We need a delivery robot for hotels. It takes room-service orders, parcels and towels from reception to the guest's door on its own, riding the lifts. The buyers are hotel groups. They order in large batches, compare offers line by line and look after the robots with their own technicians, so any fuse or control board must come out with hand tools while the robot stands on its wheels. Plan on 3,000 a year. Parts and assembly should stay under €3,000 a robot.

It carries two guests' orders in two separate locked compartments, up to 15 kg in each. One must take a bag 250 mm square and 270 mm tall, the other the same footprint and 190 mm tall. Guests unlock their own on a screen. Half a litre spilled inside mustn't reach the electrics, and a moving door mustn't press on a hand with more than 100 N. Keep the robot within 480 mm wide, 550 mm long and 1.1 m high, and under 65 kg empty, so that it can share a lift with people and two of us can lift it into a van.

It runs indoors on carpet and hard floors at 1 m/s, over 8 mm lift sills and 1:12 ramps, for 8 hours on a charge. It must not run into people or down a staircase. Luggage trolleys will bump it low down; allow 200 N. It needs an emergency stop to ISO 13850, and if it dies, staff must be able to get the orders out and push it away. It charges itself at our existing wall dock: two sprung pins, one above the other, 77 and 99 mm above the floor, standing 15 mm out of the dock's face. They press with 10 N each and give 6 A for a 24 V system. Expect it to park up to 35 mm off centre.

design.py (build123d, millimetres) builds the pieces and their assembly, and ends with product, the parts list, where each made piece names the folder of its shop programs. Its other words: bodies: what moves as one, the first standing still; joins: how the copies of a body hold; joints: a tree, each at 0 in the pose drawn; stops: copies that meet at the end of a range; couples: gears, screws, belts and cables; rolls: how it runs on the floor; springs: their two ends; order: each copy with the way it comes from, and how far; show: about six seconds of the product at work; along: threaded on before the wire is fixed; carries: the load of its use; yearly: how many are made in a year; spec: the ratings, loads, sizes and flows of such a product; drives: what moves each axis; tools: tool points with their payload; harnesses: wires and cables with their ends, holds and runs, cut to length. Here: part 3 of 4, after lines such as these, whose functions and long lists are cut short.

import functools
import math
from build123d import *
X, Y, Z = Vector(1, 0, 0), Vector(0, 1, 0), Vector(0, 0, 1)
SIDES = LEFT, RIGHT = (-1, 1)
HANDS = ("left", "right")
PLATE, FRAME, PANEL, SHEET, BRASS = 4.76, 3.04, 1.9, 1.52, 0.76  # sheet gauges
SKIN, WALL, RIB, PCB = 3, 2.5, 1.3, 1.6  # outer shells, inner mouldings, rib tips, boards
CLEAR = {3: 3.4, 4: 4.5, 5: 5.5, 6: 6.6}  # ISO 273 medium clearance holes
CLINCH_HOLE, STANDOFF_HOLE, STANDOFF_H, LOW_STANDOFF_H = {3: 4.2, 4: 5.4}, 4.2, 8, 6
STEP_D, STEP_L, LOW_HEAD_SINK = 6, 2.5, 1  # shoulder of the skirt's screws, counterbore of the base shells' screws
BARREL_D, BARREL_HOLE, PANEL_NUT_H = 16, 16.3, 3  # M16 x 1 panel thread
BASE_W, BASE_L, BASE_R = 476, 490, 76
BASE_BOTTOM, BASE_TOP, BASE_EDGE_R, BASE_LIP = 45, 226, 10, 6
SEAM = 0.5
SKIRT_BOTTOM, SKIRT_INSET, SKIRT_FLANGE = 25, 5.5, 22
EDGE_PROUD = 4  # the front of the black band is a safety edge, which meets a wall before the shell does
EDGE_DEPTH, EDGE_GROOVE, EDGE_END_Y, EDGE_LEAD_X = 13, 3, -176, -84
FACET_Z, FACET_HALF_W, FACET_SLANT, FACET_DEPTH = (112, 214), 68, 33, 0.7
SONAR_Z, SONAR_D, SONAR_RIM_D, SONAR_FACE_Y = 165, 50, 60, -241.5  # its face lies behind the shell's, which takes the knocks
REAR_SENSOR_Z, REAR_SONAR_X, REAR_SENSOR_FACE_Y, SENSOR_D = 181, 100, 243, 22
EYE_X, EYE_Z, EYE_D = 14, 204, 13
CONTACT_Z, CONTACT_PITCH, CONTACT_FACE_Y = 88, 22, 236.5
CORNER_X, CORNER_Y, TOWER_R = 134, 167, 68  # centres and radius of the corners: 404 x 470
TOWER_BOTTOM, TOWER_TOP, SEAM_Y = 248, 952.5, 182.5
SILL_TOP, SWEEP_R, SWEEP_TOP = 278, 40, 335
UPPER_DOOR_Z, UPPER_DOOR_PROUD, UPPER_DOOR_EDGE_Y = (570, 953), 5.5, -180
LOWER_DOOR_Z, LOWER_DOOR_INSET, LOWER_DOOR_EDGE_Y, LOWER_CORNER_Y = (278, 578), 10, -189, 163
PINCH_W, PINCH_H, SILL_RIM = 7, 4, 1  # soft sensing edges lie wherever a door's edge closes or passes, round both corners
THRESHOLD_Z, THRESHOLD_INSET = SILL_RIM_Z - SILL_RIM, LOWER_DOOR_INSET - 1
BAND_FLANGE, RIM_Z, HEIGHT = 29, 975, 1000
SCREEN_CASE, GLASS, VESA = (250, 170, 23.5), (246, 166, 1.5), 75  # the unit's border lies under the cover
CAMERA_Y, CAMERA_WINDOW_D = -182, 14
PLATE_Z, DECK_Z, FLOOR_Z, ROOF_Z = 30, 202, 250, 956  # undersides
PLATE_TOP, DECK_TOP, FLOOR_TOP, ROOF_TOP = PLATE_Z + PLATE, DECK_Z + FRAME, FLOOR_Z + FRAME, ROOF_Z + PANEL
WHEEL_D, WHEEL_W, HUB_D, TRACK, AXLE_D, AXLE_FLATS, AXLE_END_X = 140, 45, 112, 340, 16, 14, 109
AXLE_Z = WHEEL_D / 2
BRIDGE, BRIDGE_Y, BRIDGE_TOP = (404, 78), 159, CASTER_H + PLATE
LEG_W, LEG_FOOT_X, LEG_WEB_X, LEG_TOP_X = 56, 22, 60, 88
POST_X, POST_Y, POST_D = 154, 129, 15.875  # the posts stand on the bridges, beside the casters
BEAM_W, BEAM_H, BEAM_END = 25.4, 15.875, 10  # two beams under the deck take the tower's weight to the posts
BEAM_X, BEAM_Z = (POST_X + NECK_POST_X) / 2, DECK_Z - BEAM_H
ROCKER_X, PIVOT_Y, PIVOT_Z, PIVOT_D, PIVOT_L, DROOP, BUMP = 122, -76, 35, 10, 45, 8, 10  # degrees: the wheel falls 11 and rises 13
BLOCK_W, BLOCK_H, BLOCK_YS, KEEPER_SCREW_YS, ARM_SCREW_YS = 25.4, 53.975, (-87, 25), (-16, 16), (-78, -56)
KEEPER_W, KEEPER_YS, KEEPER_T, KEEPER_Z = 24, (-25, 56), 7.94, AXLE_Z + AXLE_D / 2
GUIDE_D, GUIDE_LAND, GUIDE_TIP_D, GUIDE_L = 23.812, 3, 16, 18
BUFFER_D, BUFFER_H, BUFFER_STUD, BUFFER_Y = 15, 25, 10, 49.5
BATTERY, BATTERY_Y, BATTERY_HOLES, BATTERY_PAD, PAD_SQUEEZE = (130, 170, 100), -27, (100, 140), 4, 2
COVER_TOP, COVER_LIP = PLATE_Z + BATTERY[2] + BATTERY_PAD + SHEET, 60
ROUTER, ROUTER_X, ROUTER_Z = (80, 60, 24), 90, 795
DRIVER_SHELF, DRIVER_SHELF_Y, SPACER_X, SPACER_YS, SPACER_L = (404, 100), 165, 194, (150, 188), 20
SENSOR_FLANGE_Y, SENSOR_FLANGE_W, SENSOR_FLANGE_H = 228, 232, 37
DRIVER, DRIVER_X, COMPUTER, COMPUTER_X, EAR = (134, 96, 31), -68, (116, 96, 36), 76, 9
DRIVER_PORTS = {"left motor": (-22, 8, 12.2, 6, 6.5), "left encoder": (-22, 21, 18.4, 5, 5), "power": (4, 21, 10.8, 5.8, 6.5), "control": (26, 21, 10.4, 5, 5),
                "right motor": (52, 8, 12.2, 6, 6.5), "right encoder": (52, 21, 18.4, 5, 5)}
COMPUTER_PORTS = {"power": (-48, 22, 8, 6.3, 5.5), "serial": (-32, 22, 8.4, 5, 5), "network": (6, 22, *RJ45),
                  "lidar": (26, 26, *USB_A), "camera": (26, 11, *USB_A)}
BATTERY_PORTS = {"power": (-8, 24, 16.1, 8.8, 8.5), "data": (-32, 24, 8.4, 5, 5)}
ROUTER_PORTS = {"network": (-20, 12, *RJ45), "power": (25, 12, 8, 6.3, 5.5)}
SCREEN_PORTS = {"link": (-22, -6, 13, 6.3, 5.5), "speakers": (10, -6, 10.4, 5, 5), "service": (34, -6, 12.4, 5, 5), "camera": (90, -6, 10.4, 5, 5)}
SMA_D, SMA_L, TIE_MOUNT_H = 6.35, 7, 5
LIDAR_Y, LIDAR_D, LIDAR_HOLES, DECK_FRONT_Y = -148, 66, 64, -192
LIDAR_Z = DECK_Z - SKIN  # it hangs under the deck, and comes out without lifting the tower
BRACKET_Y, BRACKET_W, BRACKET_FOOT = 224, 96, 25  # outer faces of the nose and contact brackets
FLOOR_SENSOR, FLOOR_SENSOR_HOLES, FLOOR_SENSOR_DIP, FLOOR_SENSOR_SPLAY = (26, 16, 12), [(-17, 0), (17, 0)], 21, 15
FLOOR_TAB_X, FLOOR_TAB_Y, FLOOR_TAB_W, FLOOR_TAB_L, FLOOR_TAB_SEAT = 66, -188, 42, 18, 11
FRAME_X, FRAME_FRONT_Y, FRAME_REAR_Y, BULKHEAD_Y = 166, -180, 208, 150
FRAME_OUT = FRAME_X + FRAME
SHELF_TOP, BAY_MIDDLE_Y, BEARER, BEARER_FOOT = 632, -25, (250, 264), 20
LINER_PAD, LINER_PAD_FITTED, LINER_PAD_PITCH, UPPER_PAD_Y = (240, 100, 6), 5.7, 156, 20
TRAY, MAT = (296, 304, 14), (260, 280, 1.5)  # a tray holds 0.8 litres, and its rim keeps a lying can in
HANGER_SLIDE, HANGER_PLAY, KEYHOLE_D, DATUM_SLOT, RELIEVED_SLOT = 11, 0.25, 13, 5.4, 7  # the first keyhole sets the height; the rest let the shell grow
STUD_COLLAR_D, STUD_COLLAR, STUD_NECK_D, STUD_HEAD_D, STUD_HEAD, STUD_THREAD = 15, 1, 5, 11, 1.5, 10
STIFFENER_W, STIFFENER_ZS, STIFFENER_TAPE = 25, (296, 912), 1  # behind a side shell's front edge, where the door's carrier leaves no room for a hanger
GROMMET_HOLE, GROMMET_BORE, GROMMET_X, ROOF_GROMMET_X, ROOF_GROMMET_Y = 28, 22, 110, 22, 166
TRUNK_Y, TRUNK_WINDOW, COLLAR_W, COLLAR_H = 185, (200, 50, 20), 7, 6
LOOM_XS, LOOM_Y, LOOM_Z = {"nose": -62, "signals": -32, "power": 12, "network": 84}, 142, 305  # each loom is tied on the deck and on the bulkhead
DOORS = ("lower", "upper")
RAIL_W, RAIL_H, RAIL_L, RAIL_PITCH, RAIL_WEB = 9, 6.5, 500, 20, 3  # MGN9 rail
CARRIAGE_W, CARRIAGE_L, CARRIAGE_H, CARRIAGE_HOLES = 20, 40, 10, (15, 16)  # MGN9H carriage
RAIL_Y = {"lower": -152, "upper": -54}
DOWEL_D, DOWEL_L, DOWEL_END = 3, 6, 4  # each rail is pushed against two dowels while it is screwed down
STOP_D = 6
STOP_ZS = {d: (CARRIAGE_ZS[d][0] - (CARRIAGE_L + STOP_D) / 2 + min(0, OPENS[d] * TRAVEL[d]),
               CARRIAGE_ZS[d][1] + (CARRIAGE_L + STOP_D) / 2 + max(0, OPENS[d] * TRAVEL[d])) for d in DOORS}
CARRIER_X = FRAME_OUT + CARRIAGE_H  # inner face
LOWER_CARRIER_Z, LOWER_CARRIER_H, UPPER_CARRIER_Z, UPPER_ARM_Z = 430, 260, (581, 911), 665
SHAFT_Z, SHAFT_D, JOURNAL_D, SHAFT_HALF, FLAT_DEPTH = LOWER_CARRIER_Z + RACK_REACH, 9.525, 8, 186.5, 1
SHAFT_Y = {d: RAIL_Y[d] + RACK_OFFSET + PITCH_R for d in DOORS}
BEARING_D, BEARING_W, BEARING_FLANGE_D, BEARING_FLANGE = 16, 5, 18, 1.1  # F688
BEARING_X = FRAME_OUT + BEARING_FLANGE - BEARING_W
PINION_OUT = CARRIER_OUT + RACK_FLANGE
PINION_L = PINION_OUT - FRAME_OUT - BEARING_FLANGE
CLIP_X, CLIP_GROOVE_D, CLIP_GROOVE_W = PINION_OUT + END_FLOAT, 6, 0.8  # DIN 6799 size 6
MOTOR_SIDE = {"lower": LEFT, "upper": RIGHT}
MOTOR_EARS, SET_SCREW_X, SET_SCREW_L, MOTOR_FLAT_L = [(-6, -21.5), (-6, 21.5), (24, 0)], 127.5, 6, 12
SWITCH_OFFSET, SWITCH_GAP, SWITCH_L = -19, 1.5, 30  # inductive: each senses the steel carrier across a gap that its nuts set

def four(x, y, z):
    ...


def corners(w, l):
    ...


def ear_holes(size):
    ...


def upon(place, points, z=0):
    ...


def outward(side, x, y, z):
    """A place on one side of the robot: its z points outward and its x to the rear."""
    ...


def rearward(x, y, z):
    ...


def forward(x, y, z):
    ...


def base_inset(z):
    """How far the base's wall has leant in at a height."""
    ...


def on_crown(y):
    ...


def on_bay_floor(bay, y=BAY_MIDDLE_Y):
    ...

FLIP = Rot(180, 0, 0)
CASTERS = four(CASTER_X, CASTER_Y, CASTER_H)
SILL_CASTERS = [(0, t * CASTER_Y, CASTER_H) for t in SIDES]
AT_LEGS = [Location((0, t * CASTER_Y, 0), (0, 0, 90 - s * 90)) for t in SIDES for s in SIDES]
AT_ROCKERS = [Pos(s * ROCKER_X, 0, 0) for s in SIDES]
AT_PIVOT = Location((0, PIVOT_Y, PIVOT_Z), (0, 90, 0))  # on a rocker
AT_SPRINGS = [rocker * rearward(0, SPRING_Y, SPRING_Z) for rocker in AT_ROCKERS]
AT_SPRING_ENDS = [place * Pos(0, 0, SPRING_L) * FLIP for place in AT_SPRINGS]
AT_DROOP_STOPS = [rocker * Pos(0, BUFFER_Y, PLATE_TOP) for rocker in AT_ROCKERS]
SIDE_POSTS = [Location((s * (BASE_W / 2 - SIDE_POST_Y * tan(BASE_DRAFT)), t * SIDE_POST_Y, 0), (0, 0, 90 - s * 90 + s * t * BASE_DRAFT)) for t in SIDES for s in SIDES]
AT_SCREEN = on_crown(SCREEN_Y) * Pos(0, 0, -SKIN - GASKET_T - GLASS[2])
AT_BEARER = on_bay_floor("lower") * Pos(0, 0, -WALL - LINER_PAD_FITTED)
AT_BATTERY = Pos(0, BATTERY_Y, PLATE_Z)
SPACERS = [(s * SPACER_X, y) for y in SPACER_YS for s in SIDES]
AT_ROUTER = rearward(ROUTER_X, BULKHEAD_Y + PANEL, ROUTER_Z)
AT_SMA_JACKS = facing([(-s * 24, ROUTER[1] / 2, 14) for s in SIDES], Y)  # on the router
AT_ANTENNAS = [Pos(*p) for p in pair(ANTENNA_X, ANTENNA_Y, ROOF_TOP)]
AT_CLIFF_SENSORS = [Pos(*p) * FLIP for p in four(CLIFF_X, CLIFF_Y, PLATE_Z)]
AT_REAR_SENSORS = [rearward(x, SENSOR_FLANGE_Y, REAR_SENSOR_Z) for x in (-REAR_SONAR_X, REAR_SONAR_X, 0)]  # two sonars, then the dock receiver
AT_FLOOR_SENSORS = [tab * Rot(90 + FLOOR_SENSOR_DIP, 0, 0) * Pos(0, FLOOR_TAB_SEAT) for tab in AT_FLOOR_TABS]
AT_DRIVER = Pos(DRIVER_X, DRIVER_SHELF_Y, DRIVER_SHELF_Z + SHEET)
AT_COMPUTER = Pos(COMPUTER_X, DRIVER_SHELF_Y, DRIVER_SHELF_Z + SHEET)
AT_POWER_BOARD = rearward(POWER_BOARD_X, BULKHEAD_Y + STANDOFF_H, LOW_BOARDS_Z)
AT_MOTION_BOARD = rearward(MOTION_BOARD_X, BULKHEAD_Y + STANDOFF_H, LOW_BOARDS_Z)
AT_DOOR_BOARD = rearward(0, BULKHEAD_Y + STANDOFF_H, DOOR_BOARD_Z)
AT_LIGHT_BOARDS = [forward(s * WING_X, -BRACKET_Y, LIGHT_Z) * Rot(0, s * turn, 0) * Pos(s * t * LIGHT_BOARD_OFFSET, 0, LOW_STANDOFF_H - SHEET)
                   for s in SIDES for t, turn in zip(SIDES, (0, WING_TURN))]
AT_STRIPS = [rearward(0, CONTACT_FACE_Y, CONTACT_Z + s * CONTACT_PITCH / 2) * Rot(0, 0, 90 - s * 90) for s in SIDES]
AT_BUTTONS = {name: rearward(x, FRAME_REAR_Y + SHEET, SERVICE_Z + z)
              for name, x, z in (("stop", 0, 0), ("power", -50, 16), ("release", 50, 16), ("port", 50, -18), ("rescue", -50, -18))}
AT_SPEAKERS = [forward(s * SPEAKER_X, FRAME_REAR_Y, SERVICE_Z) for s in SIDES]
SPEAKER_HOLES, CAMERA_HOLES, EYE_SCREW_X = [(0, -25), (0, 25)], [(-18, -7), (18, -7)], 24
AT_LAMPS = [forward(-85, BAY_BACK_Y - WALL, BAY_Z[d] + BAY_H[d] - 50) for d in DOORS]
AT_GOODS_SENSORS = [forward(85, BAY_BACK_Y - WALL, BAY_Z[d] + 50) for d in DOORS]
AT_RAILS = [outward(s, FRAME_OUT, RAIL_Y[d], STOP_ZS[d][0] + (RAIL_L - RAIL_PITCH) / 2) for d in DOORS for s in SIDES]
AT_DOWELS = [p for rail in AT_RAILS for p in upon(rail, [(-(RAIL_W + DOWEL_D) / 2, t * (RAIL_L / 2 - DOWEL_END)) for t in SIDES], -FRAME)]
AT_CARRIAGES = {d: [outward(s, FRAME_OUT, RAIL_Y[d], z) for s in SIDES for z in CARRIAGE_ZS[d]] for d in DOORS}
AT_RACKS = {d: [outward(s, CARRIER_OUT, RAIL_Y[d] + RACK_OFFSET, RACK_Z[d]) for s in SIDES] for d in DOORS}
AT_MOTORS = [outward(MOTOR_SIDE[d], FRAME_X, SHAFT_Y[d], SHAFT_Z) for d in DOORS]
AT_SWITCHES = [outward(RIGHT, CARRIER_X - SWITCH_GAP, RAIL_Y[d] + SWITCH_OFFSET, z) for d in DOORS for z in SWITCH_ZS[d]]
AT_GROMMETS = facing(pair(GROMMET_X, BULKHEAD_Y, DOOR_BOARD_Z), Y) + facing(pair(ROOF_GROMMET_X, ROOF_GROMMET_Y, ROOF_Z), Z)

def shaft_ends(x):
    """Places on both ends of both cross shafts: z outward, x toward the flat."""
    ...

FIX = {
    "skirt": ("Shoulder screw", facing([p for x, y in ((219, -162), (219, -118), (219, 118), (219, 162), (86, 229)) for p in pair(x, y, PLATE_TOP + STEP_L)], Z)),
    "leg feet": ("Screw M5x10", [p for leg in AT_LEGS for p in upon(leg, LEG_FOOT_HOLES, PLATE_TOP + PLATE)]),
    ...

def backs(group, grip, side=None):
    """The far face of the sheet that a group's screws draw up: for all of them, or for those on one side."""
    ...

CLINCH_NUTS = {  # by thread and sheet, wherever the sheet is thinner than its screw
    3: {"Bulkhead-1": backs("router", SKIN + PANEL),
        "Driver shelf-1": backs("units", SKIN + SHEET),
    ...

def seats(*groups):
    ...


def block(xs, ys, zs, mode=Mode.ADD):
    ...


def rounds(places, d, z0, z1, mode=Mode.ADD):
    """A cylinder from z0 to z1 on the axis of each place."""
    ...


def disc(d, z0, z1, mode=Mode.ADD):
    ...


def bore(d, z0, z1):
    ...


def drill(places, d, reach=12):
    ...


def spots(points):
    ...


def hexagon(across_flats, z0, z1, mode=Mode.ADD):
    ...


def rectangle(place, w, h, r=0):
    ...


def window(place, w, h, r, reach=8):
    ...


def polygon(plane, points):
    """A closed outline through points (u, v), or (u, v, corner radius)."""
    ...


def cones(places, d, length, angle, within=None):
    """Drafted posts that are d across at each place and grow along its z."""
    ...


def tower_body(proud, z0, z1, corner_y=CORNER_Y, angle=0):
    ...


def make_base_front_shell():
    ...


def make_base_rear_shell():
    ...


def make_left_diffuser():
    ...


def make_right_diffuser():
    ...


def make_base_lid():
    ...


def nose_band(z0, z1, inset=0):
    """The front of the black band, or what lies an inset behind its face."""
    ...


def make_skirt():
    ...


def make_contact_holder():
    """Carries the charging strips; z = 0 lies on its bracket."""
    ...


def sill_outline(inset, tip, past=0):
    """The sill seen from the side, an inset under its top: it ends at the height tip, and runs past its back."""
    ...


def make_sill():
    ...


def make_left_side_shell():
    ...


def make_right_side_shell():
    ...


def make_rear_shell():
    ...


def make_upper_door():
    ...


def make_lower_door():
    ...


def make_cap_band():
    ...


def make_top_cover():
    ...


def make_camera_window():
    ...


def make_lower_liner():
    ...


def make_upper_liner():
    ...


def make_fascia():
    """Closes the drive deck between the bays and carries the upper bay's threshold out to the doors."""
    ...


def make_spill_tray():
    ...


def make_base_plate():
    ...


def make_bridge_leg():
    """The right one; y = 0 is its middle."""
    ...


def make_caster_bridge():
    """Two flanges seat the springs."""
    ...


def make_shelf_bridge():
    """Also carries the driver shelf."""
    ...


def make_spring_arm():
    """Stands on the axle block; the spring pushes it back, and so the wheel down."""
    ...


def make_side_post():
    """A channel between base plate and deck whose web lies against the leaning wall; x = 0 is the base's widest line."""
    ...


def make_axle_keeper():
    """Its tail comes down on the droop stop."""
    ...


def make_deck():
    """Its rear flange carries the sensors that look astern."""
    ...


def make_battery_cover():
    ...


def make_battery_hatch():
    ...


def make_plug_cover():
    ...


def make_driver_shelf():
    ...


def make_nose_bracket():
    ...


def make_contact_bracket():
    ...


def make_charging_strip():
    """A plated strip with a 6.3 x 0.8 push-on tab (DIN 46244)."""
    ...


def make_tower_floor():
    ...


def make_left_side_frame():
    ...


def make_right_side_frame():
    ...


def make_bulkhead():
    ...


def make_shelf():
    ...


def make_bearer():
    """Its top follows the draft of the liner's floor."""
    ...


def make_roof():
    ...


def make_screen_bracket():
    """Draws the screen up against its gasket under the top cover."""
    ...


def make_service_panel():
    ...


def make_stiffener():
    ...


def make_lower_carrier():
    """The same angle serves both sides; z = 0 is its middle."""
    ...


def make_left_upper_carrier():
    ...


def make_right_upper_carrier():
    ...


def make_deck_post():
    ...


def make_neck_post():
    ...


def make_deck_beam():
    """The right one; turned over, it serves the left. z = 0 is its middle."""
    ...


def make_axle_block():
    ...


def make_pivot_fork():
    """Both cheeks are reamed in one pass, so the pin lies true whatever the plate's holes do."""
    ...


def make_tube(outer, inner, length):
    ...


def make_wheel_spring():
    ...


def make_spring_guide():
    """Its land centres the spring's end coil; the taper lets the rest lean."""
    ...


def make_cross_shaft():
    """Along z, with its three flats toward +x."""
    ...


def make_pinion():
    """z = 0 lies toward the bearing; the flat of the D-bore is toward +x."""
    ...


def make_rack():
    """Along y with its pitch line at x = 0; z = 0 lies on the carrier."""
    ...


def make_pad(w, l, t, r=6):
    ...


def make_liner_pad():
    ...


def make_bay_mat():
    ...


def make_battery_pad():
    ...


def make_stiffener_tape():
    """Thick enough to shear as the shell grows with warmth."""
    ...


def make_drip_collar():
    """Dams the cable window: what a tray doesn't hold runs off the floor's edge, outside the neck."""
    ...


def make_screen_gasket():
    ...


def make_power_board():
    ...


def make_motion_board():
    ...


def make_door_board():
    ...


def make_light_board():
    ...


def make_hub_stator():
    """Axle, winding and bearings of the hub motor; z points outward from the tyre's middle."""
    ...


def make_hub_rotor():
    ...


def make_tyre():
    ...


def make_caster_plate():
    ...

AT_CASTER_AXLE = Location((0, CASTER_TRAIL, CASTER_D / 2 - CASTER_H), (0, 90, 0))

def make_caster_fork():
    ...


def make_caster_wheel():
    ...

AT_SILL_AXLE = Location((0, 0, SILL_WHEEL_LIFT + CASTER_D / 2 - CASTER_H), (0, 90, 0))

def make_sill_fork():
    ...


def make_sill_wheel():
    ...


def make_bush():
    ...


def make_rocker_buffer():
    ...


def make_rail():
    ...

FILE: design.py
def make_carriage():
    play, ends = 0.03, (-CARRIAGE_L / 2, CARRIAGE_L / 2)
    with BuildPart() as carriage:
        block((-CARRIAGE_W / 2, CARRIAGE_W / 2), ends, (2, CARRIAGE_H))
        block((-RAIL_W / 2 - play, RAIL_W / 2 + play), ends, (0, RAIL_H + play), Mode.SUBTRACT)
        for s in SIDES:
            block((s * (RAIL_W / 2 - 0.8 + play), s * (RAIL_W / 2 + 1)), ends, (3.8 + play, 5.4 - play))
        rounds(spots(corners(*CARRIAGE_HOLES)), 3, CARRIAGE_H - 3.5, CARRIAGE_H, Mode.SUBTRACT)
    return carriage.part


def make_rail_stop():
    with BuildPart() as stop:
        disc(STOP_D, RAIL_WEB, CARRIAGE_H - 0.8)
        disc(STOP_D + 0.4, RAIL_WEB, RAIL_H - 0.5)  # tight in the rail's counterbore
    return stop.part


def make_bearing_outer_ring():
    with BuildPart() as ring:
        disc(BEARING_D, 0, BEARING_W)
        disc(BEARING_FLANGE_D, BEARING_W - BEARING_FLANGE, BEARING_W)
        bore(11.06, 0, BEARING_W)
        bore(13.06, 1.47, BEARING_W - 1.47)
    return ring.part


def make_bearing_inner_ring():
    with BuildPart() as ring:
        disc(11, 0, BEARING_W)
        disc(13, 1.5, BEARING_W - 1.5)
        bore(JOURNAL_D, 0, BEARING_W)
    return ring.part


AT_MOTOR_CAN = Location((36, 14, -19), (0, 90, 0))


def make_door_motor():
    """Worm gearbox, motor can and encoder; z = 0 is the side frame, x runs to the rear."""
    with BuildPart() as motor:
        extrude(rectangle(Pos(9, 0, -3), 58, 40, 6), -30)
        rounds(spots(MOTOR_EARS), 8, -12, 0)
        rounds([AT_MOTOR_CAN], 31, 0, 48)
        rounds([AT_MOTOR_CAN], 26, 48, 54)
        rounds(spots(MOTOR_EARS), 4, -8, 0, Mode.SUBTRACT)
        bore(16.06, -34, 0)
        bore(30, -23.05, -12.95)
    return motor.part


def make_motor_output():
    """The worm wheel's hollow shaft and collar; the set screw lies toward +x."""
    with BuildPart() as output:
        disc(16, -34, -3.5)
        disc(28, -23, -13)
        disc(20, -43, -34)
        bore(SHAFT_D + 0.04, -43, 0)
        rounds([Location((0, 0, SET_SCREW_X - FRAME_X), (0, 90, 0))], 4, 0, 10, Mode.SUBTRACT)
    return output.part


def make_end_switch():
    with BuildPart() as switch:
        disc(8, -SWITCH_L, 0)
    return switch.part


def sockets(table, y):
    """Mouths in a unit's face at y: x, z, width, height and depth of each."""
    for x, z, w, h, depth in table.values():
        block((x - w / 2, x + w / 2), (y, y - math.copysign(depth, y)), (z - h / 2, z + h / 2), Mode.SUBTRACT)


def eared_case(size, fins=0):
    w, l, h = size
    extrude(rectangle(Pos(), w, l, 2), h)
    extrude(rectangle(Pos(), w + 2 * EAR - 2, l, 2), SKIN)
    drill(spots(ear_holes(size)), CLEAR[3], SKIN)
    for k in range(fins):
        x = (k - (fins - 1) / 2) * 9
        block((x - 3, x + 3), (-l, l), (h - 3, h), Mode.SUBTRACT)


def make_servo_driver():
    with BuildPart() as unit:
        eared_case(DRIVER, 13)
        sockets(DRIVER_PORTS, -DRIVER[1] / 2)
    return unit.part


def make_computer():
    with BuildPart() as unit:
        eared_case(COMPUTER, 11)
        sockets(COMPUTER_PORTS, -COMPUTER[1] / 2)
    return unit.part


def make_router():
    with BuildPart() as unit:
        eared_case(ROUTER)
        sockets(ROUTER_PORTS, -ROUTER[1] / 2)
        rounds(AT_SMA_JACKS, SMA_D, -1, SMA_L)
    return unit.part


def make_antenna():
    """The roof is its ground plane; only the plastic cover lies above it."""
    return panel_head(46, 15, 12, 6)


def make_battery():
    x, z, *_, depth = BATTERY_PORTS["power"]
    with BuildPart() as pack:
        add(make_pad(*BATTERY))
        sockets(BATTERY_PORTS, BATTERY[1] / 2)
        rounds(spots(corners(*BATTERY_HOLES)), 4, 0, 8, Mode.SUBTRACT)
        rounds([rearward(x + s * 3.6, BATTERY[1] / 2, z) for s in SIDES], 4.4, -depth, -1)  # XT60 contacts, 7.2 apart
    return pack.part


def make_lidar():
    with BuildPart() as lidar:
        extrude(rectangle(Pos(), LIDAR_HOLES + 10, LIDAR_HOLES + 10, 5), SKIN)
        disc(LIDAR_D, 0, TOWER_BOTTOM - 3 - LIDAR_Z)
        fillet(lidar.faces().sort_by(Axis.Z)[-1].edges(), 3)
        drill(spots(corners(LIDAR_HOLES, LIDAR_HOLES)), CLEAR[3])
    return lidar.part


def make_depth_camera():
    with BuildPart() as camera:
        extrude(rectangle(Pos(), 64, 20, 4), 13)
        rounds(spots([(s * EYE_X, 0) for s in SIDES]), EYE_D, 0, BASE_L / 2 - base_inset(EYE_Z) - FACET_DEPTH - BRACKET_Y)
        rounds(spots([(s * EYE_SCREW_X, 0) for s in SIDES]), 3, 0, 6, Mode.SUBTRACT)
    return camera.part


def panel_head(d, h, stem, edge_r=1, pins=0):
    """A round head on z = 0, with an M16 x 1 stem behind it; pins: of a JST PH socket in the stem's end."""
    with BuildPart() as unit:
        disc(d, 0, h)
        fillet(unit.faces().sort_by(Axis.Z)[-1].edges(), edge_r)
        disc(BARREL_D, -stem, 0)
        if pins:
            window(Pos(0, 0, -stem), 2 * pins + 2.4, 5, 0, 5)
    return unit.part


def make_sonar():
    face = -SONAR_FACE_Y - BRACKET_Y
    with BuildPart() as sonar:
        add(panel_head(SONAR_D, face, 10, pins=4))
        bore(SONAR_D - 9, face - 1.5, face)
    return sonar.part


def make_bay_lamp():
    return panel_head(44, 6, 18, 4)


def make_goods_sensor():
    return panel_head(SENSOR_D, 3, 18)


def make_cliff_sensor():
    return panel_head(SENSOR_D, 3, 16, pins=3)


def make_floor_sensor():
    w, l, h = FLOOR_SENSOR
    with BuildPart() as sensor:
        extrude(rectangle(Pos(), w, l, 3), h)
        extrude(rectangle(Pos(), FLOOR_TAB_W, 9, 3), WALL)
        drill(spots(FLOOR_SENSOR_HOLES), CLEAR[3])
        rounds(spots([(s * w / 4, -2) for s in SIDES]), 8, h - 0.5, h, Mode.SUBTRACT)  # lenses
    return sensor.part


def make_rear_sonar():
    face = REAR_SENSOR_FACE_Y - SENSOR_FLANGE_Y
    with BuildPart() as sonar:
        add(panel_head(SENSOR_D, face, 10, pins=4))
        bore(SENSOR_D - 6, face - 0.5, face)
    return sonar.part


def make_dock_receiver():
    return panel_head(SENSOR_D, REAR_SENSOR_FACE_Y - SENSOR_FLANGE_Y, 10, 2, pins=3)


def make_push_button():
    with BuildPart() as button:
        add(panel_head(19, 2, 22))
        disc(13, 0, 3.5)
    return button.part


def make_stop_button():
    """Its head stands out of the rear shell by more than its stroke, for the palm (ISO 13850)."""
    with BuildPart() as button:
        add(panel_head(24, 17, 22))
        disc(16, 0, 23)
        disc(40, 23, 35)
        fillet(button.faces().sort_by(Axis.Z)[-1].edges(), 5)
    return button.part


def make_service_port():
    with BuildPart() as port:
        add(panel_head(19, 2, 22))
        window(Pos(0, 0, 2), 8.4, 2.6, 1.2, 6.5)  # USB-C mouth
    return port.part


def make_rescue_socket():
    with BuildPart() as socket:
        add(panel_head(19, 2, 22))
        bore(5.7, -8, 2)  # for a 5.5 x 2.1 barrel plug, IEC 60130-10
        disc(2, -8, 0)
    return socket.part


def make_panel_nut():
    with BuildPart() as nut:
        hexagon(19, 0, PANEL_NUT_H)
        bore(BARREL_D, 0, PANEL_NUT_H)
    return nut.part


def make_speaker():
    with BuildPart() as speaker:
        extrude(rectangle(Pos(), 40, 40, 5), 16)
        extrude(rectangle(Pos(), 14, 58, 4), SKIN)
        drill(spots(SPEAKER_HOLES), CLEAR[3])
        bore(30, 0, 2)
    return speaker.part


def make_safety_edge():
    top = BASE_BOTTOM - SEAM
    with BuildPart() as edge:
        add(nose_band(SKIRT_BOTTOM, top))
        for k, radius in ((0, EDGE_DEPTH - 1), (-1, EDGE_PROUD)):
            fillet(edge.faces().sort_by(Axis.Z)[k].edges().sort_by(Axis.Y)[:-1], radius)
        add(nose_band(SKIRT_BOTTOM, top, EDGE_DEPTH + EDGE_GROOVE), mode=Mode.SUBTRACT)
        add(nose_band(PLATE_Z, PLATE_TOP, EDGE_DEPTH), mode=Mode.SUBTRACT)
    return edge.part


def make_level_edge(proud, z, corner_y, end_y):
    """A soft sensing edge that follows a door's outline: a finger caught there presses it, and the door backs off."""
    with BuildPart() as edge:
        add(tower_body(proud, z, z + PINCH_H, corner_y))
        add(tower_body(proud - PINCH_W, z, z + PINCH_H, corner_y), mode=Mode.SUBTRACT)
        block((-BASE_W, BASE_W), (end_y, BASE_L), (0, HEIGHT), Mode.SUBTRACT)
    return edge.part


def make_lintel_edge():
    return make_level_edge(UPPER_DOOR_PROUD, ROOF_TOP - PINCH_H, CORNER_Y, UPPER_DOOR_EDGE_Y)


def make_threshold_edge():
    return make_level_edge(-THRESHOLD_INSET, THRESHOLD_Z, LOWER_CORNER_Y, LOWER_DOOR_EDGE_Y + PINCH_H)

def make_sill_edge():
    """The sill's outer rim, which the upper door passes: it runs round both corners and up over the sweeps' tips."""
    with BuildPart() as edge:
        add(tower_body(0, TOWER_BOTTOM, SWEEP_TOP + 5, angle=0.6))
        add(tower_body(-PINCH_W, TOWER_BOTTOM, SWEEP_TOP + 5, angle=0.6), mode=Mode.SUBTRACT)
        extrude(sill_outline(-PINCH_H, SWEEP_TOP, -SEAM), BASE_W, both=True, mode=Mode.INTERSECT)
        extrude(sill_outline(0, SWEEP_TOP - PINCH_H), BASE_W, both=True, mode=Mode.SUBTRACT)
    return edge.part


def make_screen_case():
    w, l, h = SCREEN_CASE
    with BuildPart() as case:
        extrude(rectangle(Pos(), w, l, 6), -h)
        rounds(spots(corners(VESA, VESA)), 4, -h, 6 - h, Mode.SUBTRACT)
        sockets(SCREEN_PORTS, l / 2)
    return case.part


def make_screen_glass():
    return make_pad(*GLASS, 4)


def make_top_camera():
    with BuildPart() as camera:
        extrude(rectangle(Pos(), 44, 26, 4), WALL)
        disc(14, 0, 15)
        drill(spots(CAMERA_HOLES), CLEAR[3])
    return camera.part


def make_grommet():
    with BuildPart() as grommet:
        disc(GROMMET_HOLE + 5, PANEL, PANEL + 1.5)
        disc(GROMMET_HOLE, 0, PANEL)
        add(cones([FLIP], GROMMET_HOLE + 1.6, 2, -25))
        bore(GROMMET_BORE, -2, PANEL + 2)
    return grommet.part


def make_tie_mount():
    with BuildPart() as mount:
        extrude(rectangle(Pos(), 19, 19, 2), 1.5)
        block((-5, 5), (-3, 3), (0, TIE_MOUNT_H))
        block((-2.5, 2.5), (-3, 3), (1.5, TIE_MOUNT_H - 1.3), Mode.SUBTRACT)
    return mount.part


# ================================================================ standard parts
SCREWS = {  # standard, d, length, head d, head height, key
    "Cap screw M3x6": ("ISO4762 M3x6", 3, 6, 5.5, 3, 2.5),
    "Shoulder screw": ("shoulder screw M4, shoulder 6 x 2.5, thread 5 long", 4, STEP_L + 5, 11, 2, 2.5),
    "Low head screw": ("extra-low head screw M4x6, head painted white", 4, 6, 8, 0.9, 2),
    "Keyhole stud": ("collared keyhole stud, neck 5 x 3.3, with a 3.5 x 10 thread-forming shank", 3.5, STUD_THREAD, STUD_COLLAR_D, STUD_COLLAR, 2.5),
    **{f"Screw M{d}x{length}": (f"ISO7380 M{d}x{length}", d, length, head_d, 0.55 * d, key)
       for d, head_d, key, lengths in ((3, 5.7, 2, (4, 6, 8)), (4, 7.6, 2.5, (6, 8, 10)), (5, 9.5, 3, (8, 10)), (6, 10.5, 4, (16, 20, 30))) for length in lengths},
    **{f"Tapping screw {d}x{length}": (f"TAPPING {d}x{length}", d, length, head_d, head_h, 2)
       for d, length, head_d, head_h in ((2.9, 9.5, 5.5, 2.4), (3.5, 9.5, 6.6, 2.9), (3.5, 13, 6.6, 2.9))},
}


@functools.cache
def make_screw(name):
    standard, d, length, head_d, head_h, key = SCREWS[name]
    point, tip_r = (0.8 * d, 0.1 * d) if standard.startswith("TAPPING") else (0.12 * d, 0.38 * d)
    rim_h, crown_r = (0.3 * head_h, 0.3 * head_d) if standard.startswith(("ISO7380", "TAPPING")) else (0.9 * head_h, 0.45 * head_d)
    profile = [(0, -length), (tip_r, -length), (d / 2, point - length), (d / 2, 0), (head_d / 2, 0), (head_d / 2, rim_h), (crown_r, head_h), (0, head_h)]
    with BuildPart() as screw:
        revolve(polygon(Plane.XZ, profile), Axis.Z)
        if name == "Shoulder screw":
            disc(STEP_D, -STEP_L, 0)
        if name == "Keyhole stud":
            head_h += FRAME + HANGER_PLAY + STUD_HEAD
            disc(STUD_NECK_D, 0, head_h)
            disc(STUD_HEAD_D, head_h - STUD_HEAD, head_h)
        hexagon(key, head_h - key / 2, head_h, Mode.SUBTRACT)
    return screw.part


def make_set_screw():
    with BuildPart() as screw:
        disc(4, -SET_SCREW_L, 0)
        hexagon(2, -2, 0, Mode.SUBTRACT)
    return screw.part


def make_dowel(d, length):
    with BuildPart() as pin:
        disc(d, 0, length)
        chamfer(pin.edges().filter_by(GeomType.CIRCLE), d / 10)
    return pin.part


def make_clinch_nut(thread, head_d):
    with BuildPart() as nut:
        disc(head_d, 0, thread / 2)
        disc(CLINCH_HOLE[thread], -0.9, 0)
        bore(thread, -1, thread / 2)
    return nut.part


def make_switch_nut():
    with BuildPart() as nut:
        hexagon(13, 0, 4)
        bore(8, 0, 4)
    return nut.part


def make_spacer(length):
    with BuildPart() as spacer:
        hexagon(7, 0, length)
        disc(4, -6, 0)
        bore(4, length - 7, length)
    return spacer.part


def make_e_clip():
    with BuildPart() as clip:
        disc(12, 0, 0.7)
        bore(CLIP_GROOVE_D, 0, 0.7)
        block((0, 6), (-2.6, 2.6), (0, 0.7), Mode.SUBTRACT)
    return clip.part


# ================================================================ cable tie mounts
def mount(host, point, normal, along):
    return host, Plane(point, x_dir=along, z_dir=normal).location


def on_bulkhead(x, z):
    return mount("Bulkhead-1", (x, BULKHEAD_Y + PANEL, z), Y, Z)


COVER_SIDE_X, COVER_REAR_Y = BATTERY[0] / 2 + SEAM + SHEET, BATTERY_Y + BATTERY[1] / 2 + SEAM + SHEET
BRIDGE_TIE_Y = 140  # near enough to the bridge's front edge to hold the wires off it
TIE_MOUNTS = {
    "left wheel": mount("Battery cover-1", (-COVER_SIDE_X, 22, 122), -X, Y),
    "right wheel": mount("Battery cover-1", (COVER_SIDE_X, 22, 122), X, Y),
    "plus": mount("Shelf bridge-1", (0, BRIDGE_TIE_Y, BRIDGE_TOP), Z, -Y), "minus": mount("Bridge leg-4", (LEG_WEB_X - PLATE, 152, 68), -X, -Y),
    "cliffs": mount("Shelf bridge-1", (42, BRIDGE_TIE_Y, BRIDGE_TOP), Z, -Y),
    "front 1": mount("Battery cover-1", (-48, 42, COVER_TOP), Z, -Y),
    "front 2": mount("Battery cover-1", (-48, -95, COVER_TOP), Z, -Y),
    "battery": mount("Battery cover-1", (-8, COVER_REAR_Y, 118), Y, Z), "charge": mount("Battery cover-1", (16, COVER_REAR_Y, 118), Y, Z),
    "battery data": mount("Battery cover-1", (-32, COVER_REAR_Y, 118), Y, Z), "cliffs up": mount("Battery cover-1", (42, COVER_REAR_Y, 118), Y, Z),
    **{f"deck {name}": mount("Deck-1", (x, LOOM_Y, DECK_TOP), Z, Y) for name, x in LOOM_XS.items()},
    **{f"tower {name}": on_bulkhead(x, LOOM_Z) for name, x in LOOM_XS.items()},
    **{f"rear {k}": mount("Deck-1", (s * 50, SENSOR_FLANGE_Y - FRAME, REAR_SENSOR_Z), -Y, way) for k, s, way in ((1, LEFT, Z), (2, RIGHT, -X))},
    "rear 3": on_bulkhead(-90, LOOM_Z),
    **{f"lights {k}": mount("Nose bracket-1", (s * 68, SHEET - BRACKET_Y, 166), Y, X * s) for k, s in enumerate(SIDES, 1)},
    "nose": mount("Nose bracket-1", (0, SHEET - BRACKET_Y, 110), Y, -Z),
    **{f"router {k}": on_bulkhead(146, z) for k, z in enumerate((400, 540, 680), 1)},
    "lidar 1": mount("Deck-1", (100, -80, DECK_Z), -Z, Y), "lidar 2": mount("Deck-1", (100, 0, DECK_Z), -Z, Y),
    "depth 1": mount("Deck-1", (68, -110, DECK_Z), -Z, Y), "depth 2": mount("Deck-1", (68, -5, DECK_Z), -Z, Y),
    "motor": mount("Left side frame-1", (-FRAME_X, 36, 574), X, Y),
    **{f"switches {k}": mount("Shelf-1", (105, y, SHELF_TOP - SHEET), -Z, Y) for k, y in enumerate((-120, -15, 70), 1)},
    "sensor": on_bulkhead(92, 464), "lamp 1": on_bulkhead(-70, 680), "lamp 2": on_bulkhead(-70, 820),
    "link 1": on_bulkhead(-ROOF_GROMMET_X, 680), "link 2": on_bulkhead(-ROOF_GROMMET_X, 800), "link 3": on_bulkhead(-ROOF_GROMMET_X, 920),
    "link 4": mount("Roof-1", (-ROOF_GROMMET_X, 120, ROOF_TOP), Z, -Y),
    "buttons 1": on_bulkhead(ROOF_GROMMET_X, 680), "buttons 2": on_bulkhead(ROOF_GROMMET_X, 800),
    "audio 1": on_bulkhead(ROOF_GROMMET_X, 920), "audio 2": mount("Roof-1", (ROOF_GROMMET_X, 120, ROOF_TOP), Z, -Y),
    **{f"sill {k}": mount("Left side frame-1", (-FRAME_X, y, 270), X, Y) for k, y in enumerate((-115, -20, 70), 1)},
    "sill 4": on_bulkhead(-118, 285), "sill 5": on_bulkhead(-146, 360), "sill 6": on_bulkhead(-146, 468),
    **{f"floor {k}": mount("Bearer-1", (x, -168.5, FLOOR_TOP + SHEET), Z, -X) for k, x in enumerate((0, -114.5), 1)},
    **{f"lintel {k}": mount("Roof-1", (-150, y, ROOF_TOP), Z, Y) for k, y in enumerate((-150, -45, 55), 1)},
    "lintel 4": mount("Roof-1", (-70, 130, ROOF_TOP), Z, X), **{f"lintel {k}": on_bulkhead(-46, z) for k, z in enumerate((920, 800, 700), 5)},
    **{f"coax {k}": mount("Roof-1", (s * 45, 197, ROOF_Z), -Z, X) for k, s in enumerate(SIDES, 1)},
    "camera 1": mount("Roof-1", (70, -158, ROOF_TOP), Z, X), "camera 2": mount("Roof-1", (150, -85, ROOF_TOP), Z, Y), "camera 3": mount("Roof-1", (150, 25, ROOF_TOP), Z, Y),
}


# ================================================================ assembly
def screws(name):
    return [place * make_screw(name) for piece, places in FIX.values() if piece == name for place in places]


def copies(part, places):
    return [place * part for place in places]


AT_WHEELS = [outward(s, TRACK / 2, 0, AXLE_Z) for s in SIDES]
AT_SONAR = forward(0, -BRACKET_Y, SONAR_Z)
AT_BUSHES = [rocker * outward(s, BLOCK_W / 2, PIVOT_Y, PIVOT_Z) for rocker in AT_ROCKERS for s in SIDES]
AT_BATTERY_PADS = [Pos(0, BATTERY_Y + y, COVER_TOP - SHEET - BATTERY_PAD - PAD_SQUEEZE) for y in (-42, 50)]
AT_STIFFENER_TAPES = [outward(s, CORNER_X + TOWER_R - SKIN, STIFFENER_W / 2 - CORNER_Y, sum(STIFFENER_ZS) / 2) * FLIP for s in SIDES]
AT_STANDOFFS = [p * Pos(0, 0, -PCB - STANDOFF_H) for p in seats("boards")]
AT_LOW_STANDOFFS = [p * Pos(0, 0, -PCB - LOW_STANDOFF_H) for p in seats("light boards")]
PANEL_UNITS = (([AT_SONAR], SHEET), (AT_LAMPS + AT_GOODS_SENSORS, WALL), (AT_BUTTONS.values(), SHEET), (AT_CLIFF_SENSORS, PLATE), (AT_REAR_SENSORS, FRAME), (AT_ANTENNAS, PANEL))
AT_PANEL_NUTS = [place * Pos(0, 0, -t) * FLIP for places, t in PANEL_UNITS for place in places]
AT_SWITCH_NUTS = [p * Pos(0, 0, x + SWITCH_GAP - CARRIER_X) * turn for p in AT_SWITCHES for x, turn in ((FRAME_X, FLIP), (FRAME_OUT, Pos()))]
AT_OUTPUTS = [Plane(p.position, x_dir=Z, z_dir=Plane(p).z_dir).location for p in AT_MOTORS]
AT_SET_SCREWS = [Pos(MOTOR_SIDE[d] * SET_SCREW_X, SHAFT_Y[d], SHAFT_Z + SHAFT_D / 2 - FLAT_DEPTH + SET_SCREW_L) for d in DOORS]
AT_LINER_PADS = [*upon(AT_BEARER, [(0, t * LINER_PAD_PITCH / 2) for t in SIDES]), Pos(0, UPPER_PAD_Y, SHELF_TOP)]

if __name__ == "__main__":
    assembly = Compound(children=[
        make_base_plate(),  # Base plate-1
        make_skirt(),  # Skirt-1
        make_safety_edge(),  # Safety edge-1
        *copies(make_cliff_sensor(), AT_CLIFF_SENSORS),  # Cliff sensor
        *copies(make_bridge_leg(), AT_LEGS),  # Bridge leg
        make_caster_bridge(),  # Caster bridge-1
        make_shelf_bridge(),  # Shelf bridge-1
        *copies(make_caster_plate(), [Pos(*c) for c in CASTERS]),  # Caster plate
        *copies(make_caster_fork(), [Pos(*c) for c in CASTERS]),  # Caster fork
        *copies(make_caster_wheel(), [Pos(*c) * AT_CASTER_AXLE for c in CASTERS]),  # Caster wheel
        *copies(make_sill_fork(), [Pos(*c) for c in SILL_CASTERS]),  # Sill fork
        *copies(make_sill_wheel(), [Pos(*c) * AT_SILL_AXLE for c in SILL_CASTERS]),  # Sill wheel
        *copies(make_deck_post(), [Pos(*p) for p in four(POST_X, POST_Y, BRIDGE_TOP)]),  # Deck post
        *copies(make_deck_beam(), [Location((s * BEAM_X, 0, BEAM_Z + BEAM_H / 2), (0, 90 - s * 90, 0)) for s in SIDES]),  # Deck beam
        *copies(make_side_post(), SIDE_POSTS),  # Side post
        *copies(make_pivot_fork(), AT_ROCKERS),  # Pivot fork
        *copies(make_dowel(PIVOT_D, PIVOT_L), [p * AT_PIVOT * Pos(0, 0, -PIVOT_L / 2) for p in AT_ROCKERS]),  # Pivot pin
        *copies(make_rocker_buffer(), AT_DROOP_STOPS + [p * Pos(0, 0, GUIDE_L) for p in AT_SPRINGS]),  # Rocker buffer
        *copies(make_spring_guide(), AT_SPRINGS + AT_SPRING_ENDS),  # Spring guide
        *copies(make_wheel_spring(), AT_SPRINGS),  # Wheel spring
        *copies(make_bush(), AT_BUSHES),  # Bush
        *copies(make_axle_block(), AT_ROCKERS),  # Axle block
        *copies(make_axle_keeper(), [p * Pos(0, 0, KEEPER_Z) for p in AT_ROCKERS]),  # Axle keeper
        *copies(make_spring_arm(), AT_ROCKERS),  # Spring arm
        *copies(make_hub_stator(), AT_WHEELS),  # Hub stator
        *copies(make_hub_rotor(), AT_WHEELS),  # Hub rotor
        *copies(make_tyre(), AT_WHEELS),  # Tyre
        make_nose_bracket(),  # Nose bracket-1
        AT_SONAR * make_sonar(),  # Sonar-1
        forward(0, -BRACKET_Y, EYE_Z) * make_depth_camera(),  # Depth camera-1
        *copies(make_light_board(), AT_LIGHT_BOARDS),  # Light board
        make_contact_bracket(),  # Contact bracket-1
        rearward(0, BRACKET_Y, CONTACT_Z) * make_contact_holder(),  # Contact holder-1
        *copies(make_charging_strip(), AT_STRIPS),  # Charging strip
        *copies(make_battery_pad(), AT_BATTERY_PADS),  # Battery pad
        AT_BATTERY * make_battery(),  # Battery-1
        make_battery_hatch(),  # Battery hatch-1
        make_plug_cover(),  # Plug cover-1
        make_battery_cover(),  # Battery cover-1
        AT_ROUTER * make_router(),  # Router-1
        *copies(make_antenna(), AT_ANTENNAS),  # Antenna
        *copies(make_spacer(SPACER_L), upon(Pos(), SPACERS, BRIDGE_TOP)),  # Long spacer
        make_driver_shelf(),  # Driver shelf-1
        AT_DRIVER * make_servo_driver(),  # Servo driver-1
        AT_COMPUTER * make_computer(),  # Computer-1
        *copies(make_rear_sonar(), AT_REAR_SENSORS[:2]),  # Rear sonar
        AT_REAR_SENSORS[2] * make_dock_receiver(),  # Dock receiver-1
        AT_POWER_BOARD * make_power_board(),  # Power board-1
        AT_MOTION_BOARD * make_motion_board(),  # Motion board-1
        make_deck(),  # Deck-1
        Pos(0, LIDAR_Y, LIDAR_Z) * make_lidar(),  # Lidar-1
        *copies(make_neck_post(), backs("neck feet", BEAM_H + FRAME)),  # Neck post
        make_base_lid(),  # Base lid-1
        make_base_front_shell(),  # Base front shell-1
        make_base_rear_shell(),  # Base rear shell-1
        make_left_diffuser(),  # Left diffuser-1
        make_right_diffuser(),  # Right diffuser-1
        make_tower_floor(),  # Tower floor-1
        make_sill(),  # Sill-1
        make_sill_edge(),  # Sill edge-1
        make_threshold_edge(),  # Threshold edge-1
        make_lintel_edge(),  # Lintel edge-1
        *copies(make_floor_sensor(), AT_FLOOR_SENSORS),  # Floor sensor
        Pos(0, TRUNK_Y, FLOOR_TOP) * make_drip_collar(),  # Drip collar-1
        make_bearer(),  # Bearer-1
        make_left_side_frame(),  # Left side frame-1
        make_right_side_frame(),  # Right side frame-1
        make_bulkhead(),  # Bulkhead-1
        make_shelf(),  # Shelf-1
        make_fascia(),  # Fascia-1
        *copies(make_liner_pad(), AT_LINER_PADS),  # Liner pad
        make_lower_liner(),  # Lower liner-1
        make_upper_liner(),  # Upper liner-1
        *copies(make_bay_mat(), [on_bay_floor(d) for d in DOORS]),  # Bay mat
        *copies(make_spill_tray(), [on_bay_floor(d) * Pos(0, 0, MAT[2]) for d in DOORS]),  # Spill tray
        *copies(make_bay_lamp(), AT_LAMPS),  # Bay lamp
        *copies(make_goods_sensor(), AT_GOODS_SENSORS),  # Goods sensor
        *copies(make_rail(), AT_RAILS),  # Rail
        *copies(make_dowel(DOWEL_D, DOWEL_L), AT_DOWELS),  # Rail dowel
        *copies(make_carriage(), AT_CARRIAGES["lower"] + AT_CARRIAGES["upper"]),  # Carriage
        *copies(make_rail_stop(), [outward(s, FRAME_OUT, RAIL_Y[d], z) for d in DOORS for s in SIDES for z in STOP_ZS[d]]),  # Rail stop
        *copies(make_door_motor(), AT_MOTORS),  # Door motor
        *copies(make_motor_output(), AT_OUTPUTS),  # Motor output
        *copies(make_set_screw(), AT_SET_SCREWS),  # Set screw
        *copies(make_cross_shaft(), [p * Pos(0, 0, -FRAME_X) for p in AT_OUTPUTS]),  # Cross shaft
        *copies(make_bearing_outer_ring(), shaft_ends(BEARING_X)),  # Bearing outer ring
        *copies(make_bearing_inner_ring(), shaft_ends(BEARING_X)),  # Bearing inner ring
        *copies(make_pinion(), shaft_ends(PINION_OUT - PINION_L)),  # Pinion
        *copies(make_e_clip(), shaft_ends(CLIP_X)),  # E-clip
        *copies(make_rack(), AT_RACKS["lower"] + AT_RACKS["upper"]),  # Rack
        *copies(make_end_switch(), AT_SWITCHES),  # End switch
        *copies(make_switch_nut(), AT_SWITCH_NUTS),  # Switch nut
        *copies(make_lower_carrier(), [Location((0, 0, LOWER_CARRIER_Z), (0, turn, 0)) for turn in (180, 0)]),  # Lower carrier
        make_left_upper_carrier(),  # Left upper carrier-1
        make_right_upper_carrier(),  # Right upper carrier-1
        make_lower_door(),  # Lower door-1
        make_upper_door(),  # Upper door-1
        AT_DOOR_BOARD * make_door_board(),  # Door board-1
        *copies(make_grommet(), AT_GROMMETS),  # Grommet
        make_roof(),  # Roof-1
        make_cap_band(),  # Cap band-1
        make_screen_bracket(),  # Screen bracket-1
        AT_SCREEN * make_screen_case(),  # Screen case-1
        AT_SCREEN * make_screen_glass(),  # Screen glass-1
        AT_SCREEN * Pos(0, 0, GLASS[2]) * make_screen_gasket(),  # Screen gasket-1
        Pos(0, CAMERA_Y, ROOF_TOP) * make_top_camera(),  # Top camera-1
        make_top_cover(),  # Top cover-1
        on_crown(CAMERA_Y) * make_camera_window(),  # Camera window-1
        make_service_panel(),  # Service panel-1
        AT_BUTTONS["stop"] * make_stop_button(),  # Stop button-1
        AT_BUTTONS["power"] * make_push_button(),  # Power button-1
        AT_BUTTONS["release"] * make_push_button(),  # Release button-1
        AT_BUTTONS["port"] * make_service_port(),  # Service port-1
        AT_BUTTONS["rescue"] * make_rescue_socket(),  # Rescue socket-1
        *copies(make_speaker(), AT_SPEAKERS),  # Speaker
        make_left_side_shell(),  # Left side shell-1
        make_right_side_shell(),  # Right side shell-1
        *copies(make_stiffener_tape(), AT_STIFFENER_TAPES),  # Stiffener tape
        *copies(make_stiffener(), [p * Pos(0, 0, STIFFENER_TAPE) for p in AT_STIFFENER_TAPES]),  # Stiffener
        make_rear_shell(),  # Rear shell-1
        *copies(make_tie_mount(), [place for _, place in TIE_MOUNTS.values()]),  # Tie mount
        *copies(make_panel_nut(), AT_PANEL_NUTS),  # Panel nut
        *copies(make_clinch_nut(4, 7.9), [p for places in CLINCH_NUTS[4].values() for p in places]),  # Clinch nut M4
        *copies(make_clinch_nut(3, 6.3), [p for places in CLINCH_NUTS[3].values() for p in places]),  # Clinch nut M3
        *copies(make_tube(STANDOFF_HOLE, 3, STANDOFF_H), AT_STANDOFFS),  # Standoff
        *copies(make_tube(STANDOFF_HOLE, 3, LOW_STANDOFF_H), AT_LOW_STANDOFFS),  # Low standoff
        *screws("Cap screw M3x6"),  # Cap screw M3x6
        *screws("Screw M3x4"),  # Screw M3x4
        *screws("Screw M3x6"),  # Screw M3x6
        *screws("Screw M3x8"),  # Screw M3x8
        *screws("Screw M4x6"),  # Screw M4x6
        *screws("Screw M4x8"),  # Screw M4x8
        *screws("Screw M4x10"),  # Screw M4x10
        *screws("Screw M5x8"),  # Screw M5x8
        *screws("Screw M5x10"),  # Screw M5x10
        *screws("Screw M6x16"),  # Screw M6x16
        *screws("Screw M6x20"),  # Screw M6x20
        *screws("Screw M6x30"),  # Screw M6x30
        *screws("Keyhole stud"),  # Keyhole stud
        *screws("Shoulder screw"),  # Shoulder screw
        *screws("Low head screw"),  # Low head screw
        *screws("Tapping screw 2.9x9.5"),  # Tapping screw 2.9x9.5
        *screws("Tapping screw 3.5x9.5"),  # Tapping screw 3.5x9.5
        *screws("Tapping screw 3.5x13"),  # Tapping screw 3.5x13
    ])


# ================================================================ product
def named(piece, *numbers):
    return [f"{piece}-{n}" for n in numbers]


def every(piece, count, first=1):
    return named(piece, *range(first, first + count))


def fixings(group):
    piece, places = FIX[group]
    earlier = list(FIX)[:list(FIX).index(group)]
    return every(piece, len(places), 1 + sum(len(FIX[g][1]) for g in earlier if FIX[g][0] == piece))


def put(names, way=None, travel=60):
    step = {"put": [names] if isinstance(names, str) else names}
    return step if way is None else {**step, "from": list(way), "travel": travel}


def along_axes(names, places, travel, sign=1):
    """Steps that bring each copy in along the z of its place."""
    ways = {}
    for name, place in zip(names, places):
        ways.setdefault(tuple(round(sign * v, 4) + 0 for v in Plane(place).z_dir), []).append(name)
    return [put(batch, way, travel) for way, batch in ways.items()]


def screw_in(*groups):
    return [step for g in groups for step in along_axes(fixings(g), FIX[g][1], SCREWS[FIX[g][0]][2] + 2)]


def group(name, steps, way=None, travel=60, **how):
    return [{"group": name, "steps": steps}, {**put("@" + name, way, travel), **how}]


def made(material, finish, *names):
    return {name: {"folder": name.lower().replace(" ", "_"), "material": material, "finish": finish} for name in names}


def bought(what, material, finish, grams, *threads):
    return {"bought": what, "material": material, "finish": finish, "grams": grams, **({"threads": list(threads)} if threads else {})}


def thread(male, d, pitch, z0, z1, place=Pos()):
    return {"male": male, "d": d, "pitch": pitch, "from": list((place * Pos(0, 0, z0)).position), "to": list((place * Pos(0, 0, z1)).position)}


def tapped(points, d, pitch, z0, z1):
    return [thread(False, d, pitch, z0, z1, place) for place in spots(points)]


def stem(length):
    return thread(True, BARREL_D, 1, 0, -length)


def mounts_on(host):
    """Steps that stick a piece's tie mounts onto it."""
    own = [(f"Tie mount-{k}", place) for k, (on, place) in enumerate(TIE_MOUNTS.values(), 1) if on == host]
    return along_axes([name for name, _ in own], [place for _, place in own], 10)


NUTS = [(f"Clinch nut M{d}-{k}", host, place) for d, sheets in CLINCH_NUTS.items()
        for k, (host, place) in enumerate([(host, place) for host, places in sheets.items() for place in places], 1)]


def with_nuts(host):
    """Steps that take a sheet and press its clinch nuts into it."""
    own = [(name, place) for name, on, place in NUTS if on == host]
    return [put(host), *along_axes([name for name, _ in own], [place for _, place in own], 5)]


WHITE, MOULDED_WHITE, BLACK, ZINC = "#e2e0d9 paint", "#e2e0d9 plastic", "black plastic", "zinc steel"
HUB_MOTOR = "5.5 inch servo hub motor 24 V 150 W, 5 N m, with 1024-line encoder"
CASTER = "swivel castor 75 mm, 60 kg, polyurethane tread"
RIGID_CASTER = "rigid castor 75 mm, 91 high, 60 kg, polyurethane tread"
BALL_RAIL = "linear ball guide MGN9H, 500 rail with two carriages"
GEARMOTOR = "worm gear motor 24 V 15 W 50:1, 80 rpm, hollow output, Hall encoder"
BEARING = "flanged ball bearing F688-2Z 8x16x5"
TOUCHSCREEN = "10.1 inch 16:9 touchscreen computer 12 V 10 W with Wi-Fi, 250 x 170 x 25"
OUT_OF_BAY, TO_THE_REAR = [[0, 0, 15], [0, -380, 0]], [[0, 0, 2], [0, 140, 0]]
CASTER_NAMES = [f"{end} {hand} caster" for end in ("front", "rear") for hand in HANDS]

pieces = {
    **made("ABS", WHITE, "Base front shell", "Base rear shell", "Sill", "Left side shell", "Right side shell", "Rear shell", "Cap band", "Top cover"),
    **made("PC-ABS", WHITE, "Upper door", "Lower door"),
    **made("ABS", MOULDED_WHITE, "Lower liner", "Upper liner", "Fascia"),
    **made("ABS", "#77787b plastic", "Base lid"),

    **made("PC", "#ffffff plastic", "Left diffuser", "Right diffuser"),
    **made("PC", "#1c1c20 plastic", "Camera window"),
    **made("PP", "#9a9c9e plastic", "Spill tray"),
    **made("rubber EPDM", "black rubber", "Skirt"),
    **made("PC-ABS V0", BLACK, "Contact holder"),
    **made("sintered steel", "steel", "Pinion"),
    **made("acetal (POM)", "white plastic", "Rack"),
    **made("mild steel S235", ZINC, "Base plate", "Caster bridge", "Shelf bridge", "Bridge leg", "Spring arm", "Side post", "Stiffener"),
    **made("structural steel S355", ZINC, "Axle keeper"),
    **made("spring steel", "steel", "Wheel spring"),
    **made("galvanised steel DX51D", ZINC, "Battery cover", "Battery hatch", "Plug cover", "Driver shelf", "Nose bracket", "Contact bracket", "Shelf", "Bearer", "Screen bracket"),
    **made("steel DC01", "dark grey paint", "Service panel", "Lower carrier", "Left upper carrier", "Right upper carrier"),
    **made("aluminium 5052-H32", "aluminium", "Deck", "Tower floor", "Left side frame", "Right side frame", "Bulkhead", "Roof"),
    **made("aluminium 6061-T6", "aluminium", "Deck post", "Neck post", "Deck beam", "Axle block", "Pivot fork", "Spring guide"),
    **made("stainless steel 303", "stainless steel", "Cross shaft"),
    **made("brass C260", "nickel", "Charging strip"),
    **made("rubber NBR", "black rubber", "Drip collar", "Bay mat"),
    **made("foam", "black rubber", "Liner pad", "Battery pad", "Screen gasket", "Stiffener tape"),
    **made("FR4", "green plastic", "Power board", "Motion board", "Door board", "Light board"),
    "Hub stator": bought(HUB_MOTOR, "steel", "steel", 1600),
    "Hub rotor": bought(HUB_MOTOR, "aluminium", "aluminium", 1100),
    "Tyre": bought(HUB_MOTOR, "rubber", "black rubber", 300),
    "Caster plate": bought(CASTER, "steel", ZINC, 110),
    "Caster fork": bought(CASTER, "steel", ZINC, 140),
    "Caster wheel": bought(CASTER, "PA6", "dark grey plastic", 115),
    "Sill fork": bought(RIGID_CASTER, "steel", ZINC, 155),
    "Sill wheel": bought(RIGID_CASTER, "PA6", "dark grey plastic", 115),
    "Bush": bought("flanged sintered bronze bush 10 x 13 x 10", "sintered bronze", "bronze", 4),
    "Rocker buffer": bought("rubber buffer 15 x 25 with a steel stud M4 x 10", "rubber", "black rubber", 8, thread(True, 4, 0.7, 0, -BUFFER_STUD)),
    "Rail": bought(BALL_RAIL, "steel", "steel", 190),
    "Carriage": bought(BALL_RAIL, "steel", "steel", 26, *tapped(corners(*CARRIAGE_HOLES), 3, 0.5, CARRIAGE_H, CARRIAGE_H - 3.5)),
    "Rail stop": bought("rubber stop plug 6 mm for MGN9 rails", "rubber", "black rubber", 0.2),
    "Door motor": bought(GEARMOTOR, "steel", ZINC, 340, *tapped(MOTOR_EARS, 4, 0.7, 0, -8)),
    "Motor output": bought(GEARMOTOR, "steel", "steel", 60, thread(False, 4, 0.7, 10, SHAFT_D / 2, Location((0, 0, SET_SCREW_X - FRAME_X), (0, 90, 0)))),
    "Bearing outer ring": bought(BEARING, "steel", "steel", 2.6),
    "Bearing inner ring": bought(BEARING, "steel", "steel", 1.6),
    "End switch": bought("inductive proximity switch M8x1, 2.5 mm, NPN, 10-30 V", "brass", "nickel", 12, thread(True, 8, 1, 0, -SWITCH_L)),
    "Battery": bought("lithium-ion battery pack 25.2 V 25 Ah with protection board (BMS), thermistor, CAN gauge and XT60 socket, in a hard case with four M4 inserts", "ABS", "#2458b0 plastic", 4600,
                      *tapped(corners(*BATTERY_HOLES), 4, 0.7, 0, 8)),
    "Servo driver": bought("two-channel hub servo driver 24 V 2 x 15 A, CAN, with a stop input that brakes and holds", "aluminium", "black paint", 430),
    "Computer": bought("fanless navigation computer 12 V 12 W", "aluminium", "aluminium", 520),
    "Router": bought("4G and Wi-Fi router 12 V 3 W", "aluminium", "black paint", 150),
    "Antenna": bought("screw-mount puck antenna 4G / Wi-Fi with coax lead and SMA plug", "ABS", BLACK, 40, stem(12)),
    "Lidar": bought("360 degree lidar 30 m, sealed, USB 5 V 2 W", "PC", BLACK, 190),
    "Depth camera": bought("stereo depth camera, USB 5 V 2 W", "aluminium", BLACK, 45, *tapped([(s * EYE_SCREW_X, 0) for s in SIDES], 3, 0.5, 0, 6)),
    "Sonar": bought("ultrasonic range sensor 50 mm, 5 V", "ABS", "#9c3840 plastic", 40, stem(10)),
    "Top camera": bought("USB camera module 5 V", "ABS", BLACK, 12),
    "Rear sonar": bought("ultrasonic range sensor 22 mm, 5 V", "ABS", BLACK, 12, stem(10)),
    "Dock receiver": bought("infrared docking beacon receiver 5 V, panel mount", "PC", BLACK, 8, stem(10)),
    "Cliff sensor": bought("infrared cliff sensor 5 V, NPN, panel mount", "ABS", BLACK, 8, stem(16)),
    "Safety edge": bought("pressure-sensitive safety edge 20 x 16, 8k2 terminated, switching at 1.5 mm, with lead", "rubber", "black rubber", 110),
    **{f"{name} edge": bought(f"self-adhesive miniature sensing edge {PINCH_W} x {PINCH_H} x {length}, soft TPE, 10 N, 8k2 terminated, sealed, with lead", "TPE", MOULDED_WHITE, grams)
       for name, length, grams in (("Sill", 525, 18), ("Threshold", 400, 14), ("Lintel", 465, 16))},
    "Floor sensor": bought("time-of-flight range sensor 0.1-4 m, 2 degree beam, 100 Hz, 5 V, CAN, sealed, with lead", "ABS", BLACK, 10),
    "Screen case": bought(TOUCHSCREEN, "aluminium", "black paint", 780, *tapped(corners(VESA, VESA), 4, 0.7, -SCREEN_CASE[2], 6 - SCREEN_CASE[2])),
    "Screen glass": bought(TOUCHSCREEN, "glass", "#4a92f5 plastic", 155),
    "Bay lamp": bought("LED panel lamp 12 V 0.6 W", "PC", "#ffffff plastic", 14, stem(18)),
    "Goods sensor": bought("infrared distance sensor 5 V, panel mount", "ABS", BLACK, 8, stem(18)),
